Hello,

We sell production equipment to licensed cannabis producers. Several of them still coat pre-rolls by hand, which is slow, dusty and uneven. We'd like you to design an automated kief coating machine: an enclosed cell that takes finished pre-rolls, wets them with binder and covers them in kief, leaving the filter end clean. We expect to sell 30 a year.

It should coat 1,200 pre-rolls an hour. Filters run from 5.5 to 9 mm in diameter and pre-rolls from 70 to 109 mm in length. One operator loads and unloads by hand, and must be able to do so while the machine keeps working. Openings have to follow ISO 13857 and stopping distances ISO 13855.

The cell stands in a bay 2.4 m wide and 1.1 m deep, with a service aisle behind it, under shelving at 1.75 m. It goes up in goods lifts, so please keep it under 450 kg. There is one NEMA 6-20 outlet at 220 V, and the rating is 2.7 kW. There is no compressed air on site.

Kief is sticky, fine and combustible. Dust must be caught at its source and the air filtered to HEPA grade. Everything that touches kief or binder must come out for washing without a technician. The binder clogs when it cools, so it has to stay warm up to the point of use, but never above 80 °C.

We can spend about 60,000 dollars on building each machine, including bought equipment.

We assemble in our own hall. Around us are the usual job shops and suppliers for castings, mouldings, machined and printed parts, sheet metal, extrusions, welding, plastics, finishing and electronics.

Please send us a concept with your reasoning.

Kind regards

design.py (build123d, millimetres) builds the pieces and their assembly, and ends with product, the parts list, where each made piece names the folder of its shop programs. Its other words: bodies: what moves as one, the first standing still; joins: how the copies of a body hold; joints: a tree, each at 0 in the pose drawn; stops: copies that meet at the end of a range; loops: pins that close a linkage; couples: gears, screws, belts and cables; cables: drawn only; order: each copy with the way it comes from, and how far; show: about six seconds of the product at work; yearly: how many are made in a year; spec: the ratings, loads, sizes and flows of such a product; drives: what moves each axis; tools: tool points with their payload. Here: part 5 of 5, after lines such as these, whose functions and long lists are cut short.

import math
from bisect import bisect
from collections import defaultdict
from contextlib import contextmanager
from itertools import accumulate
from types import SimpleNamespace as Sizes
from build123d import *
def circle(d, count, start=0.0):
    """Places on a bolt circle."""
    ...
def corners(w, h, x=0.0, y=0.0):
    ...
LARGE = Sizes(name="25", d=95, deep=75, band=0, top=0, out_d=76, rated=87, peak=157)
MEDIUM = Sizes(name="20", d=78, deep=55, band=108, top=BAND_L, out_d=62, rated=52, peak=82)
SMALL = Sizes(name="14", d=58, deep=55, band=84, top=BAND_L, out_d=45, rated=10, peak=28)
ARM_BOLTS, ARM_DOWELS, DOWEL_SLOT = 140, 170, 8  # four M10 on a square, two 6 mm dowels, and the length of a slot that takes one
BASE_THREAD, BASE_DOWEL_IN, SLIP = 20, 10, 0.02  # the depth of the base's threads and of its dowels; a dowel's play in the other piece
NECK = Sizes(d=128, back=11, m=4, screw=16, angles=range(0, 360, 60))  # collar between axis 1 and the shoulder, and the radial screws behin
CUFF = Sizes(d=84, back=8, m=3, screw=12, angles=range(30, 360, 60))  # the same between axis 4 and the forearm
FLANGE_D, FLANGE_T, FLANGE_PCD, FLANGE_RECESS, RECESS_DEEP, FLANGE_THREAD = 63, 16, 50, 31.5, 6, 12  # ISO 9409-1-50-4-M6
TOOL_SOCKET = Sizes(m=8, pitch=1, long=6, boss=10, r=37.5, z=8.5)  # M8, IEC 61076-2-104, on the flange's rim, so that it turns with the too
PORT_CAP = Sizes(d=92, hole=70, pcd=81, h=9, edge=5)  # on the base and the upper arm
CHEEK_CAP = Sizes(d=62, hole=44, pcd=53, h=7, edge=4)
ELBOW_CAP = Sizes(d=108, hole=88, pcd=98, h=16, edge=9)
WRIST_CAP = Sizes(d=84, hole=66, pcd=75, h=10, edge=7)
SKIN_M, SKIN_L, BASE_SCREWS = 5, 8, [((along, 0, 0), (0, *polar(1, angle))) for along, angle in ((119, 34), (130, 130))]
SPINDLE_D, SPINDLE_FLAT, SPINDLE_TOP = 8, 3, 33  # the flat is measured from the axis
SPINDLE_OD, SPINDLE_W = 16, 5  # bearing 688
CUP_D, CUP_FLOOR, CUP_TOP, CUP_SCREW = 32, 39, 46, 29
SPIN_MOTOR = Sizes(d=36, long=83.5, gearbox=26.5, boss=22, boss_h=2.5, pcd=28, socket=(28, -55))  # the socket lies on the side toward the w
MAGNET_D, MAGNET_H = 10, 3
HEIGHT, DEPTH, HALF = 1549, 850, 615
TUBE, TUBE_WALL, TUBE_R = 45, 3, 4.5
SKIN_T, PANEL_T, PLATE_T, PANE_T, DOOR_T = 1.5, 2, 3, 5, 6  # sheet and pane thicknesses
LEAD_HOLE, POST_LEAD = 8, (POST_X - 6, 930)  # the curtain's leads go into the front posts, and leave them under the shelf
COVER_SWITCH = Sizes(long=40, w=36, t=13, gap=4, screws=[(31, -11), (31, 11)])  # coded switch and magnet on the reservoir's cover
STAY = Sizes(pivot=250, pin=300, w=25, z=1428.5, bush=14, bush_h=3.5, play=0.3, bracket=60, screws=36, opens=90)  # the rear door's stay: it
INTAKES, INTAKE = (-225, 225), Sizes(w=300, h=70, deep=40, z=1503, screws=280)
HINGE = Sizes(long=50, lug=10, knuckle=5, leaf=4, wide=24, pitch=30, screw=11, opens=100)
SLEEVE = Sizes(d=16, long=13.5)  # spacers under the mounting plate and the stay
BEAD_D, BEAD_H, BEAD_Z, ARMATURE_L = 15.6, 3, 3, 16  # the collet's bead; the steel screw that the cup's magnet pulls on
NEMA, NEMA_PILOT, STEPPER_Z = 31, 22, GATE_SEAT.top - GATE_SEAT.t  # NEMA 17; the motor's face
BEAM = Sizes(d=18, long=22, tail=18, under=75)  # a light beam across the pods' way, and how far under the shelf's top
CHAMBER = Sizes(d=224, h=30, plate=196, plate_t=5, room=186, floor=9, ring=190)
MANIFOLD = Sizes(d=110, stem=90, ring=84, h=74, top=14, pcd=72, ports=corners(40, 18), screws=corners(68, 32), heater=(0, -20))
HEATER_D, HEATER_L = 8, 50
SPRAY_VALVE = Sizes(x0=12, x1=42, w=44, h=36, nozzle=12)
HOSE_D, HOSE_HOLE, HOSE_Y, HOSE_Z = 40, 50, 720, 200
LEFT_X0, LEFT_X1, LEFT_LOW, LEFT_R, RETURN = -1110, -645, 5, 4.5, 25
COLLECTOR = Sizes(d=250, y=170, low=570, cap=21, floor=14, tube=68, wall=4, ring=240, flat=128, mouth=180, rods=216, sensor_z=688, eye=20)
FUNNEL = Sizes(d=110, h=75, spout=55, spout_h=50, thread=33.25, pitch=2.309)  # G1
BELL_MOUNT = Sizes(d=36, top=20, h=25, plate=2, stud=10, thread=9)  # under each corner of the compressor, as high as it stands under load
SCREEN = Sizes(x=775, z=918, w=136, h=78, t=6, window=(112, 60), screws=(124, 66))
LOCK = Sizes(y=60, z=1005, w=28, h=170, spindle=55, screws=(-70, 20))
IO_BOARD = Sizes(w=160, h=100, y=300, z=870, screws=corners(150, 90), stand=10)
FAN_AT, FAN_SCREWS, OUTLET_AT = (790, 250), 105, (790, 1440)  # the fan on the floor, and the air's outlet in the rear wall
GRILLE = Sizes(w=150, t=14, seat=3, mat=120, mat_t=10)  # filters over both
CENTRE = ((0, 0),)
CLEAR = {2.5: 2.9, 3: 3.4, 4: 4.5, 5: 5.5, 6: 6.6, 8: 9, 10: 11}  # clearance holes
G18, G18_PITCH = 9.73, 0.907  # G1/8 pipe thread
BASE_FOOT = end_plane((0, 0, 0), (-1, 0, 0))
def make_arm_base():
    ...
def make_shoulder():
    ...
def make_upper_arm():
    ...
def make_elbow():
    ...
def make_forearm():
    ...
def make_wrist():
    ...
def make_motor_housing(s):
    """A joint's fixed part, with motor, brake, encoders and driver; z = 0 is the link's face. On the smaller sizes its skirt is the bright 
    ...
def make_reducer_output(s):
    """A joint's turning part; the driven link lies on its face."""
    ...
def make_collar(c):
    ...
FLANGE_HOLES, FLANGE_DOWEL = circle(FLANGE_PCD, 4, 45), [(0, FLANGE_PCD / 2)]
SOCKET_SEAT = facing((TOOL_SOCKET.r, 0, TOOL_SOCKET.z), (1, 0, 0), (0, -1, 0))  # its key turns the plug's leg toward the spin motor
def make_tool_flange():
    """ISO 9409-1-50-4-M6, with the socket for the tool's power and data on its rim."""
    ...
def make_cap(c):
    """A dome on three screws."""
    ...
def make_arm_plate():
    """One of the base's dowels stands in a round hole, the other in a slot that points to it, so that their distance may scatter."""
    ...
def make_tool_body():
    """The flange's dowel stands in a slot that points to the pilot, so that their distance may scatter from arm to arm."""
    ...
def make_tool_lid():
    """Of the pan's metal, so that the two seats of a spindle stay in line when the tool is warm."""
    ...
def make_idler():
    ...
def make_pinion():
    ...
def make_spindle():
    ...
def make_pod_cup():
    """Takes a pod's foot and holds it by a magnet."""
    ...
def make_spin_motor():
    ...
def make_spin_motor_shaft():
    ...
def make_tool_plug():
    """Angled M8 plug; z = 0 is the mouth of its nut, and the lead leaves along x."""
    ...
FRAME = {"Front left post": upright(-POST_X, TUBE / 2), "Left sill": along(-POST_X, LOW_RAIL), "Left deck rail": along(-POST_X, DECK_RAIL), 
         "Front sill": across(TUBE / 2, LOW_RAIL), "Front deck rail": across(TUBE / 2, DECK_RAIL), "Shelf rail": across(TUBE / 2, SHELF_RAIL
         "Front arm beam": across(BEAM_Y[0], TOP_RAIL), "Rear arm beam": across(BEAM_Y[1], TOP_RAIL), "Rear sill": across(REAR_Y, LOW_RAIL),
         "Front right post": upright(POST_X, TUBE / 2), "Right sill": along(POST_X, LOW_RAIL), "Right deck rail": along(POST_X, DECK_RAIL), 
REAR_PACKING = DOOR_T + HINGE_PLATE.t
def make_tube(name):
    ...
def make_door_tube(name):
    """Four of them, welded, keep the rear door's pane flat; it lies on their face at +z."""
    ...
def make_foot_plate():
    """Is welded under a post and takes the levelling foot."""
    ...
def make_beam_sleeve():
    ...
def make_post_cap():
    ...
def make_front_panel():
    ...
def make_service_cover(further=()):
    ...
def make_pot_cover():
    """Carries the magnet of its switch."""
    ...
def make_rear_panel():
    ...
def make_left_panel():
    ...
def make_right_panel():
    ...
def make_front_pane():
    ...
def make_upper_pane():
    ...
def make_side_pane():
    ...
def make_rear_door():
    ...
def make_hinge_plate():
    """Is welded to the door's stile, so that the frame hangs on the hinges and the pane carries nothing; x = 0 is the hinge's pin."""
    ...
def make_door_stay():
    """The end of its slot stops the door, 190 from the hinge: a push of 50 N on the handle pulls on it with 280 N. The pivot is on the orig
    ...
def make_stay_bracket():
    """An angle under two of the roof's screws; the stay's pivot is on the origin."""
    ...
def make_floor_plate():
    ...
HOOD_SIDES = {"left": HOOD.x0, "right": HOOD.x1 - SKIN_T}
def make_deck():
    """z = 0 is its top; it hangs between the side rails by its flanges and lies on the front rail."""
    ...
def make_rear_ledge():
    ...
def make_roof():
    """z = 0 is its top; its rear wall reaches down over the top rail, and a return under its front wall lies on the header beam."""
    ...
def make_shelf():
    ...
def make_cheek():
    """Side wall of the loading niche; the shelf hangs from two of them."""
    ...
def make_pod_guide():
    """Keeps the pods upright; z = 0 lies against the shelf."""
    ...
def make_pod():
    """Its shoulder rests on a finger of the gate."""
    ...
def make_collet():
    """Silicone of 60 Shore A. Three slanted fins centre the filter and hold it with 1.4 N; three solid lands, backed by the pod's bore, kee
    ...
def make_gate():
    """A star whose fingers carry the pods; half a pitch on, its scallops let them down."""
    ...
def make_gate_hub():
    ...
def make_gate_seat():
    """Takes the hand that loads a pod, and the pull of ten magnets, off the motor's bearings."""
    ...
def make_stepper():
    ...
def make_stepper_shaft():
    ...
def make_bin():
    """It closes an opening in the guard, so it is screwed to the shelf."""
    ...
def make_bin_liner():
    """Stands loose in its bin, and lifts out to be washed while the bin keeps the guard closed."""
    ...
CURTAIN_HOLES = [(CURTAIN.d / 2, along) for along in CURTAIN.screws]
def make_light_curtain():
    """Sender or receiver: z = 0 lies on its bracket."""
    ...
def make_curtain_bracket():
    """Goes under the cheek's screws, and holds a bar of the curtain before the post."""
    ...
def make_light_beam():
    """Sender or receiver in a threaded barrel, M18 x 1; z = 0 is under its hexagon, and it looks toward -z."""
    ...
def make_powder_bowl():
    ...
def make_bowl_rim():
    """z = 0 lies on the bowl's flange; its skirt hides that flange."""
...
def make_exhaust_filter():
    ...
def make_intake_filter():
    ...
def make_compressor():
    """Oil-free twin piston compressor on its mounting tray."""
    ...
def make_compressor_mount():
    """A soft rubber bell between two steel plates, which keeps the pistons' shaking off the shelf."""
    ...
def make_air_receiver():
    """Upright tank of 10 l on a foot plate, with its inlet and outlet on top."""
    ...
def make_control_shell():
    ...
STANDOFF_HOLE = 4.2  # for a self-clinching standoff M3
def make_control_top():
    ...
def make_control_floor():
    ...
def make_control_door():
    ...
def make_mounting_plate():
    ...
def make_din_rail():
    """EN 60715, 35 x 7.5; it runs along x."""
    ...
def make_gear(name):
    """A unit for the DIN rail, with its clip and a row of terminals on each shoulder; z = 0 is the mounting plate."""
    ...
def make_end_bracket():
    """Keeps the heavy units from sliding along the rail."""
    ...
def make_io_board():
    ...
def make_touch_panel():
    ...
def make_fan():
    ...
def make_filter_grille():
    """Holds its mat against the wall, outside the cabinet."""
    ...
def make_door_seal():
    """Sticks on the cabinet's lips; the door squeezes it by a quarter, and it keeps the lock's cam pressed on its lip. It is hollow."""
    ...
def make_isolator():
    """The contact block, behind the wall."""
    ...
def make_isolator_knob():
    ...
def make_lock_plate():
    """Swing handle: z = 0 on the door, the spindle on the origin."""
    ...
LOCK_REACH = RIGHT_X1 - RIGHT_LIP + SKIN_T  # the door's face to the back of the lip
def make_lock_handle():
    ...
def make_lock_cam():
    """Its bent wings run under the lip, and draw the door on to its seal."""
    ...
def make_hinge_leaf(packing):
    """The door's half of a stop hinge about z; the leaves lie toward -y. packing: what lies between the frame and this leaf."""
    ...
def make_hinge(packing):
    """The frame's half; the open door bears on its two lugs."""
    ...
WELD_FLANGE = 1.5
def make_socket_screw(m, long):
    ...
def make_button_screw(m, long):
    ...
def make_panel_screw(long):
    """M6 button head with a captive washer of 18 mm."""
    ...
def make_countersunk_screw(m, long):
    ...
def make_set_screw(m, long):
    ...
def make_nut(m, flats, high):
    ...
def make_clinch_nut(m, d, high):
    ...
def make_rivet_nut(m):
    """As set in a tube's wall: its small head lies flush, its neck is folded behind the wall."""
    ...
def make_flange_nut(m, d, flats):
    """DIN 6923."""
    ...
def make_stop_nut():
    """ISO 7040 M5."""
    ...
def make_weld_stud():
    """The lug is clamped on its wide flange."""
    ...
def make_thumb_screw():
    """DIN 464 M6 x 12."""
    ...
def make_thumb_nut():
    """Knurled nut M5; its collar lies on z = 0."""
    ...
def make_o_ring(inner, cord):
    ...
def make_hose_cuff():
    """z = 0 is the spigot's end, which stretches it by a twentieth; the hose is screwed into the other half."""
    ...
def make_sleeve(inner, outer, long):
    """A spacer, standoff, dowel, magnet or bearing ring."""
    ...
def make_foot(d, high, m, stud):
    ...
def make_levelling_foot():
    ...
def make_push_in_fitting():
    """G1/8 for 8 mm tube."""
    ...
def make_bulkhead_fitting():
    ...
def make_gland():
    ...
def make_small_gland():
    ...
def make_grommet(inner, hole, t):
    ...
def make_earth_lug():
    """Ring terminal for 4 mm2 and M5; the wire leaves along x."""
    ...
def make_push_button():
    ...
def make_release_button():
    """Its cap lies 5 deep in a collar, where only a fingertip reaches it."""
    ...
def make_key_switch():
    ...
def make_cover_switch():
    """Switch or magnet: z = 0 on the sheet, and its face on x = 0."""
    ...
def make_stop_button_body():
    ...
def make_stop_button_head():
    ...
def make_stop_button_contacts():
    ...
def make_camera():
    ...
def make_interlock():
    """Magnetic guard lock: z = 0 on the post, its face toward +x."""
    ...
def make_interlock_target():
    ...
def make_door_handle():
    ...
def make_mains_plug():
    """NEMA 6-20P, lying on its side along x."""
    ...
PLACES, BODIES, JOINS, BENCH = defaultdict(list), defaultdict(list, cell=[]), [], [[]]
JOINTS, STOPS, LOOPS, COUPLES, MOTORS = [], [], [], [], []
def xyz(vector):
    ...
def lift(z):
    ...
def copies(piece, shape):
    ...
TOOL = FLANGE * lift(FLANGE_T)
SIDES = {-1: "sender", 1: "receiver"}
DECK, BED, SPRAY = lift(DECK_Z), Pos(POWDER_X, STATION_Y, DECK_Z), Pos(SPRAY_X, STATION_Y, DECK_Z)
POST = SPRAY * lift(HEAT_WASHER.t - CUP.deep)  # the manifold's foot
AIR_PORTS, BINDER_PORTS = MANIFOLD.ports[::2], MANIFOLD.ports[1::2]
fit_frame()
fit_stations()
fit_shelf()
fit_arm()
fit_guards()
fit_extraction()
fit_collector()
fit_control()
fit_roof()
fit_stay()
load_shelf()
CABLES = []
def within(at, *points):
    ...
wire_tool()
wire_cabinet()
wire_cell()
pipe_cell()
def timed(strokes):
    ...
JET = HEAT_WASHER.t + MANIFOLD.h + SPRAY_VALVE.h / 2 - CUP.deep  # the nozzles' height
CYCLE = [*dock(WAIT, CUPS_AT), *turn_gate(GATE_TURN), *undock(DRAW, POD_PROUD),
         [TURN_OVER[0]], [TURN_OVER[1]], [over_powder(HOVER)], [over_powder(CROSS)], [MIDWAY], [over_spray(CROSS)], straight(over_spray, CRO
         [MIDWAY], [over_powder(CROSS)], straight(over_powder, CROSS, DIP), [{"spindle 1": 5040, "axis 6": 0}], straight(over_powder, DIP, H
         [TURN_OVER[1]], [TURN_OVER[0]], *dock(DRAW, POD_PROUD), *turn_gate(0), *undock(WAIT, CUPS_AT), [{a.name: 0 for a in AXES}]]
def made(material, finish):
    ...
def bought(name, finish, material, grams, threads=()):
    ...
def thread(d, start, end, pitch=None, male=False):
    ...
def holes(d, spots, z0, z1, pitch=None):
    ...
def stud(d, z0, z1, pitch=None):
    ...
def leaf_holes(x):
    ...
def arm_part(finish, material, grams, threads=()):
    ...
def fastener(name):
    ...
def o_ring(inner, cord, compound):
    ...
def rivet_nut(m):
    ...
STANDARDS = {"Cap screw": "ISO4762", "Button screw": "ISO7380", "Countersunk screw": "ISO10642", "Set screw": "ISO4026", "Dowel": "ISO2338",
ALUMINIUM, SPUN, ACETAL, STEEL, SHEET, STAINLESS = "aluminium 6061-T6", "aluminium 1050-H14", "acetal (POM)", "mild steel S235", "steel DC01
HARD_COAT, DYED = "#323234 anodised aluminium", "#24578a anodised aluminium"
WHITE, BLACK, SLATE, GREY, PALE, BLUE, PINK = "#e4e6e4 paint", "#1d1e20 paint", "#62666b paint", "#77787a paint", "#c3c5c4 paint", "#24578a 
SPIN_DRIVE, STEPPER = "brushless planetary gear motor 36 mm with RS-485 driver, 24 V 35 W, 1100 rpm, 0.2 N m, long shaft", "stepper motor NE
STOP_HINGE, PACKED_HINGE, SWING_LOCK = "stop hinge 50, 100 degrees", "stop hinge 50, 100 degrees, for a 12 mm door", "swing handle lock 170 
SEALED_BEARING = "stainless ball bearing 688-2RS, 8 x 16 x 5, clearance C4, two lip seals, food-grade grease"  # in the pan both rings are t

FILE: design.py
STOP_BUTTON, GUARD_LOCK = "emergency stop button 22 mm, head 40", "magnetic guard lock with coded safety switch, 24 V 6 W"
EXTRACTOR, DISCHARGE = "drum extractor for combustible dust, brushless, 230 V 1100 W, with thermal cut-out and two HEPA filters", "powder discharge valve G1 with cap"
PIECES = {
    **{name: made(STEEL, BLACK) for name in FRAME},
    **{name: fastener(name) for name in PLACES if name.rsplit(" ", 1)[0] in STANDARDS},
    # arm: one bought unit, and its plate
    "Arm base": arm_part(WHITE, "aluminium", 2390, [thread(10, *within(BASE_FOOT.location, (x, y, 0), (x, y, -BASE_THREAD))) for x, y in corners(ARM_BOLTS, ARM_BOLTS)]),
    "Shoulder": arm_part(WHITE, "aluminium", 1930),
    "Upper arm": arm_part(WHITE, "aluminium", 2540),
    "Elbow": arm_part(WHITE, "aluminium", 910),
    "Forearm": arm_part(WHITE, "aluminium", 710),
    "Wrist": arm_part(WHITE, "aluminium", 670),
    "Motor housing 25": arm_part("aluminium", "steel", 2800),
    "Reducer output 25": arm_part("steel", "steel", 420),
    "Motor housing 20": arm_part("aluminium", "steel", 1940),
    "Reducer output 20": arm_part("steel", "steel", 276),
    "Motor housing 14": arm_part("aluminium", "steel", 1125),
    "Reducer output 14": arm_part("steel", "steel", 142),
    "Neck": arm_part("aluminium", "aluminium", 104),
    "Cuff": arm_part("aluminium", "aluminium", 45),
    "Tool flange": arm_part("aluminium", "aluminium", 135, [*holes(6, FLANGE_HOLES, FLANGE_T, FLANGE_T - FLANGE_THREAD),
                                                            thread(TOOL_SOCKET.m, *within(SOCKET_SEAT.location, (0, 0, 0), (0, 0, TOOL_SOCKET.long)), TOOL_SOCKET.pitch, True)]),
    "Port cap": arm_part(WHITE, "ABS", 36),
    "Elbow cap": arm_part(WHITE, "ABS", 67),
    "Cheek cap": arm_part(WHITE, "ABS", 14),
    "Wrist cap": arm_part(WHITE, "ABS", 30),
    "Cover screw": arm_part("blackened steel", "steel", 0.9),
    "Strap screw": arm_part("stainless steel", "stainless steel", 2.2),
    "Neck screw": arm_part("stainless steel", "stainless steel", 1.9),
    "Cuff screw": arm_part("stainless steel", "stainless steel", 0.8),
    "Arm plate": made(ALUMINIUM, "aluminium"),
    # spinning tool
    "Tool body": made(ALUMINIUM, HARD_COAT),
    "Tool lid": made(ALUMINIUM, HARD_COAT),
    "Tool cap": made("PA12", "#2b2b2d paint"),
    "Idler": made(ACETAL, "white plastic"),
    "Pinion": made(ACETAL, "white plastic"),
    "Spindle": made("stainless steel 303", "stainless steel"),
    "Pod cup": made(ALUMINIUM, HARD_COAT),
    "Spindle bearing outer": bought(SEALED_BEARING, "steel", "stainless steel", 2.3),
    "Spindle bearing inner": bought(SEALED_BEARING, "steel", "stainless steel", 1.5),
    "Spin motor": bought(SPIN_DRIVE, "#4a4c50 paint", "steel", 330, holes(3, circle(SPIN_MOTOR.pcd, 4, 45), 0, -7)),
    "Spin motor shaft": bought(SPIN_DRIVE, "steel", "steel", 20),
    "Tool plug": bought("angled plug M8, four poles, keyed, IP67, 30 V 4 A, moulded on its lead", "black plastic", "TPU", 8, holes(TOOL_SOCKET.m, CENTRE, 0, TOOL_SOCKET.long + 1, TOOL_SOCKET.pitch)),
    "Magnet": {"bought": "MAGNET 10x3"},
    # frame
    "Beam sleeve": made(STEEL, BLACK),
    "Foot plate": made(STEEL, BLACK),
    "Post cap": made(STEEL, BLACK),
    "Levelling foot": bought("levelling foot M12 x 45, pad 44", "black plastic", "steel", 70, stud(12, 0, 45)),
    "Rivet nut M4": rivet_nut(4),
    "Rivet nut M6": rivet_nut(6),
    "Weld stud": bought("wide-flange earthing stud M5, for welding, copper plated", "copper", "steel", 3, stud(5, WELD_FLANGE, 12)),
    # panels and glazing
    "Front panel": made(SHEET, SLATE),
    "Rear panel": made(SHEET, SLATE),
    "Left panel": made(SHEET, SLATE),
    "Right panel": made(SHEET, SLATE),
    "Service cover": made(SHEET, SLATE),
    "Pot cover": made(SHEET, SLATE),
    "Cover switch": bought("coded magnetic safety switch 24 V, two channels", "black plastic", "PBT", 30, holes(4, COVER_SWITCH.screws, 0, COVER_SWITCH.t - 3)),
    "Cover magnet": bought("coded magnet for the safety switch", "black plastic", "PBT", 30, holes(4, COVER_SWITCH.screws, 0, COVER_SWITCH.t - 3)),
    "Thumb screw": bought("knurled thumb screw M6 x 12, with collar, head 24 x 15", "stainless steel", "stainless steel", 28, stud(6, 0, -12)),
    "Roof": made(SHEET, "#8d8e90 paint"),
    "Front pane": made("PC", "clear"),
    "Upper pane": made("PC", "clear"),
    "Side pane": made("PC", "clear"),
    "Rear door": made("PC", "clear"),
    "Door stile": made(ALUMINIUM, BLACK),
    "Door rail": made(ALUMINIUM, BLACK),
    "Hinge plate": made(ALUMINIUM, BLACK),
    "Door stay": made(STAINLESS, "stainless steel"),
    "Stay bracket": made(STEEL, BLACK),
    "Stay bush": bought("spacer sleeve 14 x 6.2 x 3.5", "brass", "brass", 3.6),
    "Spacer sleeve": bought("spacer sleeve 16 x 6.6 x 13.5", "zinc steel", "steel", 18),
    "Packed hinge": bought(PACKED_HINGE, "black plastic", "zinc", 110),
    "Packed hinge leaf": bought(PACKED_HINGE, "black plastic", "zinc", 45, leaf_holes(2 * HINGE.screw)),
    "Door handle": bought("bow handle, 96 between holes", "black plastic", "PA6", 35, holes(4, [(0, -48), (0, 48)], 0, 10)),
    "Interlock": bought(GUARD_LOCK, "black plastic", "PBT", 180),
    "Interlock target": bought("target plate for the magnetic guard lock", "steel", "steel", 120, holes(4, [(0, -20), (0, 20)], 0, 9)),
    "Camera": bought("network camera, PoE 3 W", "black plastic", "aluminium", 60),
    "Stop button": bought(STOP_BUTTON, "black plastic", "PA6", 25, stud(22, 0, -13, 1)),
    "Stop button head": bought(STOP_BUTTON, "#d41414 plastic", "PA6", 15),
    "Stop button nut": bought("ring nut M22 x 1", "black plastic", "PA6", 2, holes(22, CENTRE, 0, 6, 1)),
    "Stop contacts": bought("clip-on contact block, 2 NC, 24 V 3 A", "grey plastic", "PA6", 25),
    "Intake filter": bought("HEPA H13 cassette 300 x 70 x 40", "white plastic", "ABS", 180, holes(4, circle(INTAKE.screws, 2), 0, 10)),
    # loading shelf
    "Shelf": made(STAINLESS, "stainless steel"),
    "Cheek": made(STAINLESS, "stainless steel"),
    "Pod guide": made(ACETAL, "black plastic"),
    "Gate": made(STAINLESS, "stainless steel"),
    "Gate hub": made(ALUMINIUM, "aluminium"),
    "Gate motor": bought(STEPPER, "black paint", "steel", 130, holes(3, corners(NEMA, NEMA), 0, -4.5)),
    "Gate motor shaft": bought(STEPPER, "steel", "steel", 4),
    "Gate seat": made(ACETAL, "black plastic"),
    "Gate spacer": bought("spacer sleeve 6 x 3.2 x 3", "stainless steel", "stainless steel", 0.5),
    "Pod armature": {"bought": "ISO10642 M6x16", "finish": "zinc steel"},
    "Pod": made(ACETAL, "#d9a012 plastic"),
    "Collet": made("silicone", "#d9a012 rubber"),
    "Bin": made("PA12", "#96979a plastic"),
    "Bin liner": made("PA12", "#96979a plastic"),
    "Curtain bracket": made(SHEET, BLACK),

    **{"Curtain " + end: bought(f"safety light curtain 540, type 4, 14 mm resolution, 8 ms, 24 V 3 W, {end}", "black paint", "aluminium", 260, holes(4, CURTAIN_HOLES, 0, 8)) for end in SIDES.values()},
    **{"Beam " + end: bought(f"safety light beam M18, type 4, 24 V 1 W, {end}", "chrome", "brass", 45, stud(BEAM.d, 0, -BEAM.long, 1)) for end in SIDES.values()},
    "Beam nut": bought("lock nut M18 x 1", "chrome", "brass", 7, holes(BEAM.d, CENTRE, 0, 4, 1)),
    "Push button": bought("push button 16 mm, momentary, with ring lamp, 24 V 2 A", "chrome", "stainless steel", 14, stud(16, 0, -15, 1)),
    "Button nut": bought("panel nut M16 x 1", "chrome", "brass", 3, holes(16, CENTRE, 0, 3, 1)),
    # stations
    "Deck": made(STAINLESS, "stainless steel"),
    "Deck spigot": made(STAINLESS, "stainless steel"),
    "Rear ledge": made(STEEL, BLACK),
    "Floor plate": made(STEEL, SLATE),
    "Powder bowl": made(SPUN, "#b4460f paint"),
    "Bowl rim": made(ACETAL, "white plastic"),
    "Air chamber": made(ALUMINIUM, "aluminium"),
    "Porous plate": bought("sintered polyethylene disc 196 x 5, 20 micron, edge sealed", "#b4460f plastic", "HDPE", 90),
    "Spray cup": made(SPUN, BLUE),
    "Cup liner": made("PA12", BLUE),
    "Spray ring": made(ALUMINIUM, DYED),
    "Spray manifold": made(ALUMINIUM, DYED),
    "Manifold washer": made("PTFE", "white plastic"),
    "Heated hose": bought("heated hose 0.7 m, PTFE liner of 4 mm bore, insulated, 24 V 30 W with Pt100 and thermal fuse, ends G1/8", "stainless steel", "stainless steel", 80, stud(G18, 0, -6, G18_PITCH)),
    "Spray valve": bought("air-atomising spray valve, manifold mounted, solenoid 24 V 5 W", "#8fa9bd paint", "stainless steel", 260),
    "Bed seal": o_ring(CHAMBER.ring, 3, "EPDM"),
    "Stem seal": o_ring(MANIFOLD.ring, 3, "FKM"),
    "Port seal": o_ring(6, 1.5, "FKM"),
    "Manifold heater": bought("PTC cartridge heater 8 x 50, 24 V 60 W, self-limiting at 80 C, with thermal fuse", "stainless steel", "stainless steel", 12),
    "Small gland": bought("cable gland M12 x 1.5", "grey plastic", "PVDF", 4, stud(LEAD_GLAND, 0, -8, 1.5)),
    "Hose cuff": bought("conductive push-on cuff for 40 mm suction hose", "black rubber", "rubber EPDM", 25),
    "Hood": made(STAINLESS, BLUE),
    **{f"Hood {side} side": made(STAINLESS, BLUE) for side in HOOD_SIDES},
    "Push-in fitting": bought("push-in fitting G1/8 for 8 mm tube", "chrome", "brass", 14, stud(G18, 0, -6, G18_PITCH)),
    "Reservoir": bought("insulated pressure pot 3 l, 6 bar, with relief valve and locking filler cap, heated 230 V 400 W with Pt100, thermostat and thermal fuse", "stainless steel", "stainless steel", 5800),
    "Valve island": bought("valve island: filter, 3 regulators, flow meter with NPN open collector pulse output, dump valve and 4 solenoid valves 24 V 1 W", "aluminium", "aluminium", 1700),
    # extraction cabinet
    "Extraction base": made(SHEET, GREY),
    "Extraction hood": made(SHEET, GREY),
    "Extraction front": made(SHEET, GREY),
    "Extraction back": made(SHEET, GREY),
    "Extraction shelf": made(STEEL, GREY),
    "Cabinet spacer": bought("spacer sleeve 16 x 6.6 x 30", "black paint", "aluminium", 13),
    "Rubber foot": bought("rubber foot 40 x 5 with stud M6 x 12", "black plastic", "steel", 22, stud(6, 0, 12)),
    "Collector can": made(SPUN, PINK),
    "Sight tube": made("acrylic", "#9184c8 plastic"),
    "Collector flange": made("aluminium 5052-H32", PINK),
    "Collector gasket": made("foam", "grey rubber"),
    "Collector floor": made(ALUMINIUM, PINK),
    "Collector seal": o_ring(COLLECTOR.ring, 4, "EPDM"),
    "Stop nut": {"bought": "ISO7040 M5"},
    "Level switch": bought("capacitive level switch 24 V, NPN open collector, with M8 plug", "#9184c8 plastic", "PBT", 30, [thread(4, on.from_local_coords((0, 0, 0)), on.from_local_coords((0, 0, 6.5))) for on in SENSOR_SCREWS]),
    "Discharge valve": bought(DISCHARGE, "#6e7073 plastic", "PP", 420, stud(FUNNEL.thread, 0, 11, FUNNEL.pitch)),
    "Discharge cap": bought(DISCHARGE, "#6e7073 plastic", "PP", 40),
    "Cyclone": bought("cyclone separator 190, ports 40", "stainless steel", "stainless steel", 2100),
    "Cyclone stud": {"bought": "STUD M5x16"},
    "Tie rod": {"bought": f"ROD M5x{TIE_ROD}", "finish": "stainless steel"},
    "Thumb nut": bought("knurled thumb nut M5, with collar, head 20 x 11.5", "stainless steel", "stainless steel", 13, holes(5, CENTRE, 0, 11.5)),
    "Drum": bought(EXTRACTOR, "#c9a400 paint", "steel", 3600),
    "Drum bumper": bought(EXTRACTOR, "black plastic", "PP", 350),
    "Blower head": bought(EXTRACTOR, "black plastic", "PP", 4200),
    "Filter cartridge": bought(EXTRACTOR, "white plastic", "paper", 600),
    "Exhaust filter": bought(EXTRACTOR, "dark grey plastic", "paper", 150),
    "Compressor": bought("oil-free compressor 230 V 380 W, 50 l/min, 6 bar, with pressure switch, unloader and thermal cut-out", "black paint", "aluminium", 7000),
    "Compressor mount": bought("low-frequency rubber bell mount 36 x 25, stud and tapped hole M6, 5 N/mm, for 1 to 3 kg", "black rubber", "steel", 35,
                               stud(6, 0, -BELL_MOUNT.stud) + holes(6, CENTRE, BELL_MOUNT.h, BELL_MOUNT.h - BELL_MOUNT.thread)),
    "Air receiver": bought("air receiver 10 l, 11 bar, with check valve, relief valve and drain", "black paint", "steel", 5000),
    "Bulkhead fitting": bought("bulkhead push-in fitting M14 x 1 for 8 mm tube", "brass", "brass", 60, stud(AIR_THREAD, 0, -14, 1)),
    "Bulkhead nut": bought("lock nut M14 x 1", "brass", "brass", 5, holes(AIR_THREAD, CENTRE, 0, 4, 1)),
    # control cabinet
    "Control shell": made(SHEET, PALE),
    "Control floor": made(SHEET, PALE),
    "Control top": made(SHEET, PALE),
    "Control door": made(SHEET, PALE),
    "Hinge": bought(STOP_HINGE, "black plastic", "zinc", 60),
    "Hinge leaf": bought(STOP_HINGE, "black plastic", "zinc", 30, leaf_holes(HINGE.screw)),
    "Lock plate": bought(SWING_LOCK, "#8a8c8e plastic", "PA6", 55, holes(4, [(0, z - LOCK.spindle) for z in LOCK.screws], 0, 8)),
    "Lock handle": bought(SWING_LOCK, "#8a8c8e plastic", "zinc", 110, holes(5, CENTRE, -LOCK_REACH - 3.8, -LOCK_REACH + 8)),
    "Lock cam": bought("lock cam 47 with ramps, square 7", "zinc steel", "steel", 45),
    "Mounting plate": made("aluminium 5052-H32", "aluminium"),
    "DIN rail": bought("DIN rail EN 60715 35 x 7.5 x 620", "zinc steel", "steel", 205),
    "Plate stud": {"bought": "STUD M6x25"},
    "Flange nut": bought("serrated flange nut M6, class 8, zinc plated, DIN 6923", "zinc steel", "zinc steel", 3.2, holes(6, CENTRE, 0, 6)),
    "Board standoff": {"bought": "STANDOFF M3x10"},
    "Arm supply": bought("DIN rail power supply 230 V to 48 V 10 A, 15 A for 4 s", "aluminium", "aluminium", 1500),
    "Arm controller": bought("robot controller of the arm's maker, for DIN rail, 48 V, with brake chopper and Ethernet; safety controller certified to PL d, category 3: "
                             "safe torque off (STO), safe stop, safe zones, safely limited speed and force, 30 ms from a safe input to braking", "aluminium", "aluminium", 2200),
    "Logic supply": bought("DIN rail power supply 230 V to 24 V 20 A", "aluminium", "aluminium", 1600),
    "Computer": bought("fanless DIN rail computer 24 V 25 W, with terminated CAN and two Ethernet ports", "black paint", "aluminium", 900),
    "Network switch": bought("PoE switch 24 V 10 W, 5 ports", "black paint", "aluminium", 300),
    "Safety relay": bought("configurable safety relay 24 V, twelve safe inputs, three safe outputs", "yellow plastic", "PA6", 420),
    "Contactor": bought("contactor 25 A, three poles, coil 24 V 3 W, mirror contact", "grey plastic", "PA6", 480),
    "Solid state relay": bought("solid state relay 230 V 10 A with heat sink", "grey plastic", "PA6", 260),
    "Heater controller": bought("temperature controller 24 V, three zones with Pt100 inputs, outputs 2 A", "grey plastic", "PA6", 190),
    "Mains filter": bought("mains filter 250 V 20 A", "aluminium", "aluminium", 450),
    "Breaker": bought("circuit breaker, two poles, 230 V C8", "light grey plastic", "PA6", 230),
    "Terminal strip": bought("terminal blocks 2.5 mm2, 24 ways, with fuses", "grey plastic", "PA6", 240),
    "Earth terminal": bought("earth terminal blocks 4 mm2, 6 ways", "green plastic", "PA6", 100),
    "End bracket": bought("snap-on end clamp for 35 mm rail, with steel claws", "grey plastic", "PA6", 13),
    "Cell board": made("FR4", "green plastic"),
    "Touch panel": bought("touch panel 5 in, 24 V 5 W", "#a9c4d2 plastic", "glass", 280, holes(3, corners(*SCREEN.screws), 0, SCREEN.t - 1)),
    "Fan": bought("fan 120 x 25, 24 V 3 W", "black plastic", "PBT", 160, holes(4, corners(FAN_SCREWS, FAN_SCREWS), 0, 25)),
    "Filter grille": bought("filter housing 150 x 150 for 120 mm fans, IP54", "light grey plastic", "ABS", 110),
    "Filter mat": bought("filter mat 120 x 10, class G4", "white felt", "felt", 4),
    "Release button": bought("push button 16 mm with guard collar, momentary, 1 NO 1 NC, 24 V 2 A", "chrome", "stainless steel", 22, stud(16, 0, -15, 1)),
    "Release key switch": bought("key switch 16 mm, key out only when off, 1 NO 1 NC, 24 V 2 A", "chrome", "zinc", 25, stud(16, 0, -15, 1)),
    "Isolator": bought("isolator switch, two poles, 230 V 25 A", "grey plastic", "PA6", 130, holes(4, circle(36, 2), -SKIN_T, -12)),
    "Isolator knob": bought("lockable knob for the isolator", "red plastic", "PA6", 15),
    "Mains plug": bought("mains plug NEMA 6-20P, 250 V 20 A", "black plastic", "PVC", 70),
    "Cable gland": bought("cable gland M20 x 1.5", "grey plastic", "PA6", 9, stud(20, 0, -9, 1.5)),
    "Gland nut": bought("lock nut M20 x 1.5", "grey plastic", "PA6", 2, holes(20, CENTRE, 0, 6, 1.5)),
    "Door seal": bought("self-adhesive hollow door seal 20 x 25, EPDM sponge, 3.7 m", "black rubber", "foam", 420),
    "Earth nut": bought("serrated flange nut M5, class 8, zinc plated, DIN 6923", "zinc steel", "zinc steel", 1.8, holes(5, CENTRE, 0, 5)),
    "Earth stud": {"bought": "STUD M5x16"},
    "Earth lug": bought("bare ring terminal 4 mm2, M5", "tin", "copper", 1.5),
    "Hose grommet": bought("rubber grommet 50 x 42, 3 mm panel", "black rubber", "rubber", 7),
    "Wall grommet": bought("rubber grommet 50 x 42, 2 mm panel", "black rubber", "rubber", 6),
    "Grommet": bought("grommet 11 for a 16 mm hole", "black rubber", "rubber", 1),
    "Curtain grommet": bought("rubber grommet 4.5 for an 8 mm hole, 7 mm panel", "black rubber", "rubber", 0.6),
}

if __name__ == "__main__":
    assembly = Compound(children=[
        *copies("Arm base", make_arm_base()),  # Arm base
        *copies("Shoulder", make_shoulder()),  # Shoulder
        *copies("Upper arm", make_upper_arm()),  # Upper arm
        *copies("Elbow", make_elbow()),  # Elbow
        *copies("Forearm", make_forearm()),  # Forearm
        *copies("Wrist", make_wrist()),  # Wrist
        *copies("Motor housing 25", make_motor_housing(LARGE)),  # Motor housing 25
        *copies("Reducer output 25", make_reducer_output(LARGE)),  # Reducer output 25
        *copies("Motor housing 20", make_motor_housing(MEDIUM)),  # Motor housing 20
        *copies("Reducer output 20", make_reducer_output(MEDIUM)),  # Reducer output 20
        *copies("Motor housing 14", make_motor_housing(SMALL)),  # Motor housing 14
        *copies("Reducer output 14", make_reducer_output(SMALL)),  # Reducer output 14
        *copies("Neck", make_collar(NECK)),  # Neck
        *copies("Cuff", make_collar(CUFF)),  # Cuff
        *copies("Tool flange", make_tool_flange()),  # Tool flange
        *copies("Port cap", make_cap(PORT_CAP)),  # Port cap
        *copies("Elbow cap", make_cap(ELBOW_CAP)),  # Elbow cap
        *copies("Cheek cap", make_cap(CHEEK_CAP)),  # Cheek cap
        *copies("Wrist cap", make_cap(WRIST_CAP)),  # Wrist cap
        *copies("Cover screw", make_socket_screw(3, 8)),  # Cover screw
        *copies("Strap screw", make_button_screw(SKIN_M, SKIN_L)),  # Strap screw
        *copies("Neck screw", make_countersunk_screw(NECK.m, NECK.screw)),  # Neck screw
        *copies("Cuff screw", make_countersunk_screw(CUFF.m, CUFF.screw)),  # Cuff screw
        *copies("Arm plate", make_arm_plate()),  # Arm plate
        *copies("Tool body", make_tool_body()),  # Tool body
        *copies("Tool lid", make_tool_lid()),  # Tool lid
        *copies("Tool cap", make_cap(WRIST_CAP)),  # Tool cap
        *copies("Idler", make_idler()),  # Idler
        *copies("Pinion", make_pinion()),  # Pinion
        *copies("Spindle", make_spindle()),  # Spindle
        *copies("Pod cup", make_pod_cup()),  # Pod cup
        *copies("Spindle bearing outer", make_sleeve(11, SPINDLE_OD, SPINDLE_W)),  # Spindle bearing outer
        *copies("Spindle bearing inner", make_sleeve(SPINDLE_D, 10.6, SPINDLE_W)),  # Spindle bearing inner
        *copies("Spin motor", make_spin_motor()),  # Spin motor
        *copies("Spin motor shaft", make_spin_motor_shaft()),  # Spin motor shaft
        *copies("Tool plug", make_tool_plug()),  # Tool plug
        *copies("Magnet", make_sleeve(0, MAGNET_D, MAGNET_H)),  # Magnet
        *copies("Front left post", make_tube("Front left post")),  # Front left post
        *copies("Left sill", make_tube("Left sill")),  # Left sill
        *copies("Left deck rail", make_tube("Left deck rail")),  # Left deck rail
        *copies("Left top rail", make_tube("Left top rail")),  # Left top rail
        *copies("Rear left post", make_tube("Rear left post")),  # Rear left post
        *copies("Front sill", make_tube("Front sill")),  # Front sill
        *copies("Front deck rail", make_tube("Front deck rail")),  # Front deck rail
        *copies("Shelf rail", make_tube("Shelf rail")),  # Shelf rail
        *copies("Header beam", make_tube("Header beam")),  # Header beam
        *copies("Front arm beam", make_tube("Front arm beam")),  # Front arm beam
        *copies("Rear arm beam", make_tube("Rear arm beam")),  # Rear arm beam
        *copies("Rear sill", make_tube("Rear sill")),  # Rear sill
        *copies("Rear deck rail", make_tube("Rear deck rail")),  # Rear deck rail
        *copies("Rear top rail", make_tube("Rear top rail")),  # Rear top rail
        *copies("Front right post", make_tube("Front right post")),  # Front right post
        *copies("Right sill", make_tube("Right sill")),  # Right sill
        *copies("Right deck rail", make_tube("Right deck rail")),  # Right deck rail
        *copies("Right top rail", make_tube("Right top rail")),  # Right top rail
        *copies("Rear right post", make_tube("Rear right post")),  # Rear right post
        *copies("Beam sleeve", make_beam_sleeve()),  # Beam sleeve
        *copies("Foot plate", make_foot_plate()),  # Foot plate
        *copies("Post cap", make_post_cap()),  # Post cap
        *copies("Levelling foot", make_levelling_foot()),  # Levelling foot
        *copies("Rivet nut M4", make_rivet_nut(4)),  # Rivet nut M4
        *copies("Rivet nut M6", make_rivet_nut(6)),  # Rivet nut M6
        *copies("Weld stud", make_weld_stud()),  # Weld stud
        *copies("Front panel", make_front_panel()),  # Front panel
        *copies("Rear panel", make_rear_panel()),  # Rear panel
        *copies("Left panel", make_left_panel()),  # Left panel
        *copies("Right panel", make_right_panel()),  # Right panel
        *copies("Service cover", make_service_cover()),  # Service cover
        *copies("Pot cover", make_pot_cover()),  # Pot cover
        *copies("Cover switch", make_cover_switch()),  # Cover switch
        *copies("Cover magnet", make_cover_switch()),  # Cover magnet
        *copies("Thumb screw", make_thumb_screw()),  # Thumb screw
        *copies("Roof", make_roof()),  # Roof
        *copies("Front pane", make_front_pane()),  # Front pane
        *copies("Upper pane", make_upper_pane()),  # Upper pane
        *copies("Side pane", make_side_pane()),  # Side pane
        *copies("Rear door", make_rear_door()),  # Rear door
        *copies("Door stile", make_door_tube("Door stile")),  # Door stile
        *copies("Door rail", make_door_tube("Door rail")),  # Door rail
        *copies("Hinge plate", make_hinge_plate()),  # Hinge plate
        *copies("Door stay", make_door_stay()),  # Door stay
        *copies("Stay bracket", make_stay_bracket()),  # Stay bracket
        *copies("Stay bush", make_sleeve(6.2, STAY.bush, STAY.bush_h)),  # Stay bush
        *copies("Spacer sleeve", make_sleeve(CLEAR[6], SLEEVE.d, SLEEVE.long)),  # Spacer sleeve
        *copies("Packed hinge", make_hinge(REAR_PACKING)),  # Packed hinge
        *copies("Packed hinge leaf", make_hinge_leaf(REAR_PACKING)),  # Packed hinge leaf
        *copies("Door handle", make_door_handle()),  # Door handle
        *copies("Interlock", make_interlock()),  # Interlock
        *copies("Interlock target", make_interlock_target()),  # Interlock target
        *copies("Camera", make_camera()),  # Camera
        *copies("Stop button", make_stop_button_body()),  # Stop button
        *copies("Stop button head", make_stop_button_head()),  # Stop button head
        *copies("Stop button nut", make_nut(22, 27, 6)),  # Stop button nut
        *copies("Stop contacts", make_stop_button_contacts()),  # Stop contacts
        *copies("Intake filter", make_intake_filter()),  # Intake filter
        *copies("Shelf", make_shelf()),  # Shelf
        *copies("Cheek", make_cheek()),  # Cheek
        *copies("Pod guide", make_pod_guide()),  # Pod guide
        *copies("Gate", make_gate()),  # Gate
        *copies("Gate hub", make_gate_hub()),  # Gate hub
        *copies("Gate motor", make_stepper()),  # Gate motor
        *copies("Gate motor shaft", make_stepper_shaft()),  # Gate motor shaft
        *copies("Gate seat", make_gate_seat()),  # Gate seat
        *copies("Gate spacer", make_sleeve(3.2, 6, 3)),  # Gate spacer
        *copies("Pod armature", make_countersunk_screw(6, ARMATURE_L)),  # Pod armature
        *copies("Pod", make_pod()),  # Pod
        *copies("Collet", make_collet()),  # Collet
        *copies("Bin", make_bin()),  # Bin
        *copies("Bin liner", make_bin_liner()),  # Bin liner
        *copies("Curtain bracket", make_curtain_bracket()),  # Curtain bracket
        *copies("Curtain sender", make_light_curtain()),  # Curtain sender
        *copies("Curtain receiver", make_light_curtain()),  # Curtain receiver
        *copies("Beam sender", make_light_beam()),  # Beam sender
        *copies("Beam receiver", make_light_beam()),  # Beam receiver
        *copies("Beam nut", make_nut(BEAM.d, 24, 4)),  # Beam nut
        *copies("Push button", make_push_button()),  # Push button
        *copies("Button nut", make_nut(16, 19, 3)),  # Button nut
        *copies("Deck", make_deck()),  # Deck
        *copies("Deck spigot", make_deck_spigot()),  # Deck spigot
        *copies("Rear ledge", make_rear_ledge()),  # Rear ledge
        *copies("Floor plate", make_floor_plate()),  # Floor plate
        *copies("Powder bowl", make_powder_bowl()),  # Powder bowl
        *copies("Bowl rim", make_bowl_rim()),  # Bowl rim
        *copies("Air chamber", make_air_chamber()),  # Air chamber
        *copies("Porous plate", make_porous_plate()),  # Porous plate
        *copies("Spray cup", make_spray_cup()),  # Spray cup
        *copies("Cup liner", make_cup_liner()),  # Cup liner
        *copies("Spray ring", make_spray_ring()),  # Spray ring
        *copies("Spray manifold", make_spray_manifold()),  # Spray manifold
        *copies("Manifold washer", make_manifold_washer()),  # Manifold washer
        *copies("Heated hose", make_heated_hose()),  # Heated hose
        *copies("Spray valve", make_spray_valve()),  # Spray valve
        *copies("Bed seal", make_o_ring(CHAMBER.ring, 3)),  # Bed seal
        *copies("Stem seal", make_o_ring(MANIFOLD.ring, 3)),  # Stem seal
        *copies("Port seal", make_o_ring(6, 1.5)),  # Port seal
        *copies("Manifold heater", make_sleeve(0, HEATER_D, HEATER_L)),  # Manifold heater
        *copies("Small gland", make_small_gland()),  # Small gland
        *copies("Hose cuff", make_hose_cuff()),  # Hose cuff
        *copies("Hood", make_hood()),  # Hood
        *copies("Hood left side", make_hood_side("left")),  # Hood left side
        *copies("Hood right side", make_hood_side("right")),  # Hood right side
        *copies("Push-in fitting", make_push_in_fitting()),  # Push-in fitting
        *copies("Reservoir", make_reservoir()),  # Reservoir
        *copies("Valve island", make_valve_island()),  # Valve island
        *copies("Extraction base", make_extraction_base()),  # Extraction base
        *copies("Extraction hood", make_extraction_hood()),  # Extraction hood
        *copies("Extraction front", make_extraction_front()),  # Extraction front
        *copies("Extraction back", make_extraction_back()),  # Extraction back
        *copies("Extraction shelf", make_extraction_shelf()),  # Extraction shelf
        *copies("Cabinet spacer", make_sleeve(6.6, 16, -HALF - LEFT_X1)),  # Cabinet spacer
        *copies("Rubber foot", make_foot(40, LEFT_LOW, 6, 12)),  # Rubber foot
        *copies("Collector can", make_collector_can()),  # Collector can
        *copies("Collector flange", make_collector_flange()),  # Collector flange
        *copies("Collector gasket", make_collector_gasket()),  # Collector gasket
        *copies("Sight tube", make_sight_tube()),  # Sight tube
        *copies("Collector floor", make_collector_floor()),  # Collector floor
        *copies("Collector seal", make_o_ring(COLLECTOR.ring, 4)),  # Collector seal
        *copies("Stop nut", make_stop_nut()),  # Stop nut
        *copies("Level switch", make_level_switch()),  # Level switch
        *copies("Discharge valve", make_discharge_valve()),  # Discharge valve
        *copies("Discharge cap", make_discharge_cap()),  # Discharge cap
        *copies("Cyclone", make_cyclone()),  # Cyclone
        *copies("Cyclone stud", make_sleeve(0, 5, 16)),  # Cyclone stud
        *copies("Tie rod", make_set_screw(5, TIE_ROD)),  # Tie rod
        *copies("Thumb nut", make_thumb_nut()),  # Thumb nut
        *copies("Drum", make_drum()),  # Drum
        *copies("Drum bumper", make_drum_bumper()),  # Drum bumper
        *copies("Blower head", make_blower_head()),  # Blower head
        *copies("Filter cartridge", make_filter_cartridge()),  # Filter cartridge
        *copies("Exhaust filter", make_exhaust_filter()),  # Exhaust filter
        *copies("Compressor", make_compressor()),  # Compressor
        *copies("Compressor mount", make_compressor_mount()),  # Compressor mount
        *copies("Air receiver", make_air_receiver()),  # Air receiver
        *copies("Bulkhead fitting", make_bulkhead_fitting()),  # Bulkhead fitting
        *copies("Bulkhead nut", make_nut(AIR_THREAD, 19, 4)),  # Bulkhead nut
        *copies("Control shell", make_control_shell()),  # Control shell
        *copies("Control floor", make_control_floor()),  # Control floor
        *copies("Control top", make_control_top()),  # Control top
        *copies("Control door", make_control_door()),  # Control door
        *copies("Hinge", make_hinge(0)),  # Hinge
        *copies("Hinge leaf", make_hinge_leaf(0)),  # Hinge leaf
        *copies("Lock plate", make_lock_plate()),  # Lock plate
        *copies("Lock handle", make_lock_handle()),  # Lock handle
        *copies("Lock cam", make_lock_cam()),  # Lock cam
        *copies("Mounting plate", make_mounting_plate()),  # Mounting plate
        *copies("DIN rail", make_din_rail()),  # DIN rail
        *copies("Plate stud", make_sleeve(0, 6, 25)),  # Plate stud
        *copies("Flange nut", make_flange_nut(6, 14.2, 10)),  # Flange nut
        *copies("Board standoff", make_sleeve(3, STANDOFF_HOLE, IO_BOARD.stand)),  # Board standoff
        *copies("Arm supply", make_gear("Arm supply")),  # Arm supply
        *copies("Logic supply", make_gear("Logic supply")),  # Logic supply
        *copies("Arm controller", make_gear("Arm controller")),  # Arm controller
        *copies("Computer", make_gear("Computer")),  # Computer
        *copies("Network switch", make_gear("Network switch")),  # Network switch
        *copies("Safety relay", make_gear("Safety relay")),  # Safety relay
        *copies("Contactor", make_gear("Contactor")),  # Contactor
        *copies("Solid state relay", make_gear("Solid state relay")),  # Solid state relay
        *copies("Heater controller", make_gear("Heater controller")),  # Heater controller
        *copies("Mains filter", make_gear("Mains filter")),  # Mains filter
        *copies("Breaker", make_gear("Breaker")),  # Breaker
        *copies("Terminal strip", make_gear("Terminal strip")),  # Terminal strip
        *copies("Earth terminal", make_gear("Earth terminal")),  # Earth terminal
        *copies("End bracket", make_end_bracket()),  # End bracket
        *copies("Cell board", make_io_board()),  # Cell board
        *copies("Touch panel", make_touch_panel()),  # Touch panel
        *copies("Fan", make_fan()),  # Fan
        *copies("Filter grille", make_filter_grille()),  # Filter grille
        *copies("Filter mat", make_sleeve(0, GRILLE.mat, GRILLE.mat_t)),  # Filter mat
        *copies("Release button", make_release_button()),  # Release button
        *copies("Release key switch", make_key_switch()),  # Release key switch
        *copies("Isolator", make_isolator()),  # Isolator
        *copies("Isolator knob", make_isolator_knob()),  # Isolator knob
        *copies("Mains plug", make_mains_plug()),  # Mains plug
        *copies("Cable gland", make_gland()),  # Cable gland
        *copies("Gland nut", make_nut(20, 26, 6)),  # Gland nut
        *copies("Door seal", make_door_seal()),  # Door seal
        *copies("Earth nut", make_flange_nut(5, 11.8, 8)),  # Earth nut
        *copies("Earth stud", make_sleeve(0, 5, 16)),  # Earth stud
        *copies("Earth lug", make_earth_lug()),  # Earth lug
        *copies("Hose grommet", make_grommet(HOSE_D + 2, HOSE_HOLE, PLATE_T)),  # Hose grommet
        *copies("Wall grommet", make_grommet(HOSE_D + 2, HOSE_HOLE, PANEL_T)),  # Wall grommet
        *copies("Grommet", make_grommet(11, 16, PLATE_T)),  # Grommet
        *copies("Curtain grommet", make_grommet(4.5, LEAD_HOLE, TUBE_WALL + 2 * PANEL_T)),  # Curtain grommet
        *copies("Button screw M3x6", make_button_screw(3, 6)),  # Button screw M3x6
        *copies("Button screw M3x8", make_button_screw(3, 8)),  # Button screw M3x8
        *copies("Button screw M3x35", make_button_screw(3, 35)),  # Button screw M3x35
        *copies("Button screw M4x6", make_button_screw(4, 6)),  # Button screw M4x6
        *copies("Button screw M4x8", make_button_screw(4, 8)),  # Button screw M4x8
        *copies("Button screw M4x10", make_button_screw(4, 10)),  # Button screw M4x10
        *copies("Button screw M4x12", make_button_screw(4, 12)),  # Button screw M4x12
        *copies("Button screw M4x25", make_button_screw(4, 25)),  # Button screw M4x25
        *copies("Button screw M5x8", make_button_screw(5, 8)),  # Button screw M5x8
        *copies("Button screw M5x10", make_button_screw(5, 10)),  # Button screw M5x10
        *copies("Button screw M5x12", make_button_screw(5, 12)),  # Button screw M5x12
        *copies("Button screw M5x16", make_button_screw(5, 16)),  # Button screw M5x16
        *copies("Button screw M6x10", make_button_screw(6, 10)),  # Button screw M6x10
        *copies("Cap screw M3x10", make_socket_screw(3, 10)),  # Cap screw M3x10
        *copies("Cap screw M4x6", make_socket_screw(4, 6)),  # Cap screw M4x6
        *copies("Cap screw M4x12", make_socket_screw(4, 12)),  # Cap screw M4x12
        *copies("Cap screw M4x14", make_socket_screw(4, 14)),  # Cap screw M4x14
        *copies("Cap screw M4x40", make_socket_screw(4, 40)),  # Cap screw M4x40
        *copies("Cap screw M8x60", make_socket_screw(8, 60)),  # Cap screw M8x60
        *copies("Cap screw M10x30", make_socket_screw(10, 30)),  # Cap screw M10x30
        *copies("Clinch nut M4", make_clinch_nut(4, 7.9, 2)),  # Clinch nut M4
        *copies("Clinch nut M5", make_clinch_nut(5, 8.7, 2)),  # Clinch nut M5
        *copies("Clinch nut M6", make_clinch_nut(6, 11, 4)),  # Clinch nut M6
        *copies("Countersunk screw M3x12", make_countersunk_screw(3, 12)),  # Countersunk screw M3x12
        *copies("Countersunk screw M6x16", make_countersunk_screw(6, 16)),  # Countersunk screw M6x16
        *copies("Dowel 4x10", make_sleeve(0, 4, 10)),  # Dowel 4x10
        *copies("Dowel 6x12", make_sleeve(0, 6, 12)),  # Dowel 6x12
        *copies("Dowel 6x20", make_sleeve(0, 6, 20)),  # Dowel 6x20
        *copies("Dowel 8x16", make_sleeve(0, 8, 16)),  # Dowel 8x16
        *copies("Nut M6", make_nut(6, 10, 5.2)),  # Nut M6
        *copies("Panel screw M6x12", make_panel_screw(12)),  # Panel screw M6x12
        *copies("Panel screw M6x16", make_panel_screw(16)),  # Panel screw M6x16
        *copies("Panel screw M6x30", make_panel_screw(30)),  # Panel screw M6x30
        *copies("Panel screw M6x45", make_panel_screw(45)),  # Panel screw M6x45
        *copies("Panel screw M6x55", make_panel_screw(55)),  # Panel screw M6x55
        *copies("Set screw M3x6", make_set_screw(3, 6)),  # Set screw M3x6
        *copies("Set screw M3x8", make_set_screw(3, 8)),  # Set screw M3x8
    ])

product = {
    "name": "Robotic kief coating cell",
    "yearly": 30,
    "pieces": {name: entry if "bought" in entry else {"folder": name.lower().replace(" ", "_"), **entry} for name, entry in PIECES.items()},
    "bodies": dict(BODIES),
    "joins": JOINS,
    "joints": JOINTS,
    "stops": STOPS,
    "loops": LOOPS,
    "couples": COUPLES,
    "drives": MOTORS,
    "tools": [{"on": "Tool lid-1", "at": xyz((TOOL * lift(CUP_TOP)).position), "payload_kg": 0.7}],  # ten loaded pods, beside the tool's own 3 kg

    # 220 V, 16 A from a NEMA 6-20 plug, through isolator and filter to five breakers: arm supply, logic supply, and through solid state relays the extractor (5 A) and
    #   the compressor (1.7 A), both switched by the cell board, and the reservoir's heater (1.7 A, through the contactor, switched by the heater controller). Earth goes to studs on the plate,
    #   both cabinets, the door and the frame, and from there to floor plate, deck, cyclone and collector. The compressor's 50 l/min fill the receiver; the sprays draw up to 9 l a batch from it, and the bed 3 l.
    # 48 V, 10 A (15 A for 4 s) from the arm supply to the arm controller, which is set to draw no more. Its two leads, power with earth and bus, end in keyed plugs on the base's sockets;
    #   the six motors, brakes and encoders are wired inside the arm. The flange's socket gives 24 V, 2 A and RS-485 to the spin motor and its driver (1.5 A).
    # 24 V, 20 A from the logic supply (11 A are used), through fused terminals to computer, network switch (camera, touch panel), safety relay (guard switches), the arm controller's
    #   inputs and outputs (light curtain, light beam), heater controller (two hoses, 1.3 A each), manifold heater (2.5 A), fan and cell board. The computer calls the arm's moves by Ethernet.
    #   The cell board stays on at every stop: it keeps the extractor running, works the compressor's relay and the rings' lamps, and reads the six buttons, the level switch and the flow meter.
    #   Its second input comes through the contactor, and feeds the three gate steppers, the spray valves, and the island's four valves and dump valve, each with a switch of its own.
    # The key switch and the guarded button on the cabinet's rear wall lie in series from the logic supply to the arm controller's release input. While both are worked, the one axis that is chosen
    #   on the touch panel opens its brake, and can be moved by hand. The safety relay reads their break contacts, and allows no start while either is shut.
    # The safety relay reads the stop button, the door's interlock and the switch of the reservoir's cover in two channels. Until it is reset, each opens both channels of the arm controller's
    #   emergency stop, which cuts the drives and the flange's socket and closes the brakes, and drops the contactor: gates, spray valves and the reservoir's heater go dead, and the dump valve vents air lines and pot.
    # Loading makes no such stop. The shelf is a fixed guard, and the arm controller's certified functions watch the room that fingers reach through its holes: outside the slow zone the arm runs on,
    #   and it enters only while the light curtain, which has two of its safe inputs, is clear. In both zones it holds arm, tool and pods to the zone's speed and to 140 N,
    #   and stops arm and spin motor when the curtain is cut; it goes on by itself once that is clear. A cut light beam also holds it to the creep. A ring's lamps warn before it comes; for 17 of a batch's 25 s the shelf is free.
    "cables": CABLES,
    "order": BENCH[0],
    "show": timed(CYCLE),
    "spec": {"grams": 360000,
             "size": [None, None, HEIGHT], "volts": 220, "watts": 2700, "hot": {"Manifold heater-1": 80}, "mates": [["Tool flange-1", f"PCD {FLANGE_PCD}"]],
             "flows": [{"of": "air", "bar": 3, "bore": 1.5, "in": xyz(within(POST, (*AIR_PORTS[0], -10))[0]),
                        "out": xyz(within(SPRAY, (SPRAY_VALVE.x1 + SPRAY_VALVE.nozzle - 1, 0, JET))[0])}]},
}
